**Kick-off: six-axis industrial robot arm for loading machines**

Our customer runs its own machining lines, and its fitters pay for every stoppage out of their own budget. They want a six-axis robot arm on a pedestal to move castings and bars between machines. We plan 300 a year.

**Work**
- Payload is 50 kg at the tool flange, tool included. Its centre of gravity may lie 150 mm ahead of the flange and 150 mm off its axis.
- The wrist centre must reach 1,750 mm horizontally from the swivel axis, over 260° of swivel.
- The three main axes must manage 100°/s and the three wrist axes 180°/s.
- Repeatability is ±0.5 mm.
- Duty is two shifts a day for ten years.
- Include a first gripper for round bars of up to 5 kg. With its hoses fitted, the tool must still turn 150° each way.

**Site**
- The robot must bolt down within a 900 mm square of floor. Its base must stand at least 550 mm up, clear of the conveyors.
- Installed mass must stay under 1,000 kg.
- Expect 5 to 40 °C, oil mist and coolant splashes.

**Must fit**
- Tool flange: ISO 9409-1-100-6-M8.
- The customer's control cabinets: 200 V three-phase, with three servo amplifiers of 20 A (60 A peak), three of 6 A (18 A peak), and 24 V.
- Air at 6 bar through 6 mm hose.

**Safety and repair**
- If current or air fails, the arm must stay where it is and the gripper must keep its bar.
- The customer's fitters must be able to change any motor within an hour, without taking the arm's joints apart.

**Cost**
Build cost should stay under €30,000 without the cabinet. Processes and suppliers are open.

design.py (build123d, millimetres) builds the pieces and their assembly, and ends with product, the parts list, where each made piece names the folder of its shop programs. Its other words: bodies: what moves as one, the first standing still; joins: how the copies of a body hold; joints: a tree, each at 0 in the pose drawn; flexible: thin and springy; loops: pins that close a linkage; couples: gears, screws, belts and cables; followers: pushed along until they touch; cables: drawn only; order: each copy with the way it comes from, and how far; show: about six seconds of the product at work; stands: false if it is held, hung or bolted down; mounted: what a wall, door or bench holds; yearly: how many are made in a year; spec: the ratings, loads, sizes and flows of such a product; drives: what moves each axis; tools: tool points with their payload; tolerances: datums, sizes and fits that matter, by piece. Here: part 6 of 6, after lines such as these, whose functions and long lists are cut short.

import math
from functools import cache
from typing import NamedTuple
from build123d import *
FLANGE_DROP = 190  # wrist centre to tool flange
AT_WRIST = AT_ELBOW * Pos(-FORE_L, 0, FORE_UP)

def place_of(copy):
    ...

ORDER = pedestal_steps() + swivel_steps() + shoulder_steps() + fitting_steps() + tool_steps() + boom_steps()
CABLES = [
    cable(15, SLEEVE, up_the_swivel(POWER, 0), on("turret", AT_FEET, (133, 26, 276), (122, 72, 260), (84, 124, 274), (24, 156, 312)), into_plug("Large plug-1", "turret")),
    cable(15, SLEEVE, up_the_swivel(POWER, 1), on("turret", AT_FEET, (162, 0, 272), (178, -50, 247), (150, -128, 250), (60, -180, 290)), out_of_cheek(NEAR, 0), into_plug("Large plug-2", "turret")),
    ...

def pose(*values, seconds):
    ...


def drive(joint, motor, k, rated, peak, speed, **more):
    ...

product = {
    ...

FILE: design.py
    "drives": [
        drive("J1 swivel", "Swivel motor", 1, 1500, 3000, 120), drive("J2 lower arm", "Shoulder motor", 2, 1500, 1500, 120),  # J2's amplifier is set to this, peaks included, to spare the lower arm
        drive("J3 crank", "Shoulder motor", 1, 1500, 3000, 120),  # its amplifier limits the current to what crank, rod and tail bear
        # J6's motor turns with J4 as well as with J5
        drive("J4 roll", "Wrist motor", 1, 210, 520, 220), drive("J5 bend", "Wrist motor", 2, 210, 520, 220, **{"with": "J4 roll"}), drive("J6 twist", "Wrist motor", 3, 150, 370, 320, **{"with": "J5 bend"}),
        {"joint": "grip", "by": ["Cylinder body-1", "Piston rod-1"], "rated": 290, "peak": 290, "speed": 200},
    ],
    "tools": [{"on": "Tool flange-1", "at": tuple((AT_WRIST * Pos(0, 0, -FLANGE_DROP)).position), "payload_kg": 50}],
    "cables": CABLES,
    "order": ORDER,
    "show": [
        pose(0, 70, 0, 0, 0, 0, 60, seconds=1.2), pose(55, 125, 25, 0, 25, 90, 60, seconds=1.4), pose(55, 125, 25, 0, 25, 90, 10, seconds=0.4),
        pose(-100, 85, -15, 90, 75, -90, 10, seconds=1.8), pose(-100, 85, -15, 90, 75, -90, 60, seconds=0.4), pose(0, 60, 0, 0, 0, 0, 0, seconds=1.2),
    ],
    "stands": False,
    "mounted": ["Floor plate-1"],
    "spec": {
        "grams": 900000,  # an estimate: robot 400 kg, pedestal 475 kg, boom and tool 25 kg
        "volts": 200, "mates": [["Tool flange-1", "PCD 100"]],
        "flows": [{"of": "air", "bar": 6, "in": tuple((place_of("Hose union-1") * Pos(0, 0, 12)).position), "out": tuple(place_of("Push-in elbow-3").position), "bore": 2}],  # the supply, as far as the valve
    },
}
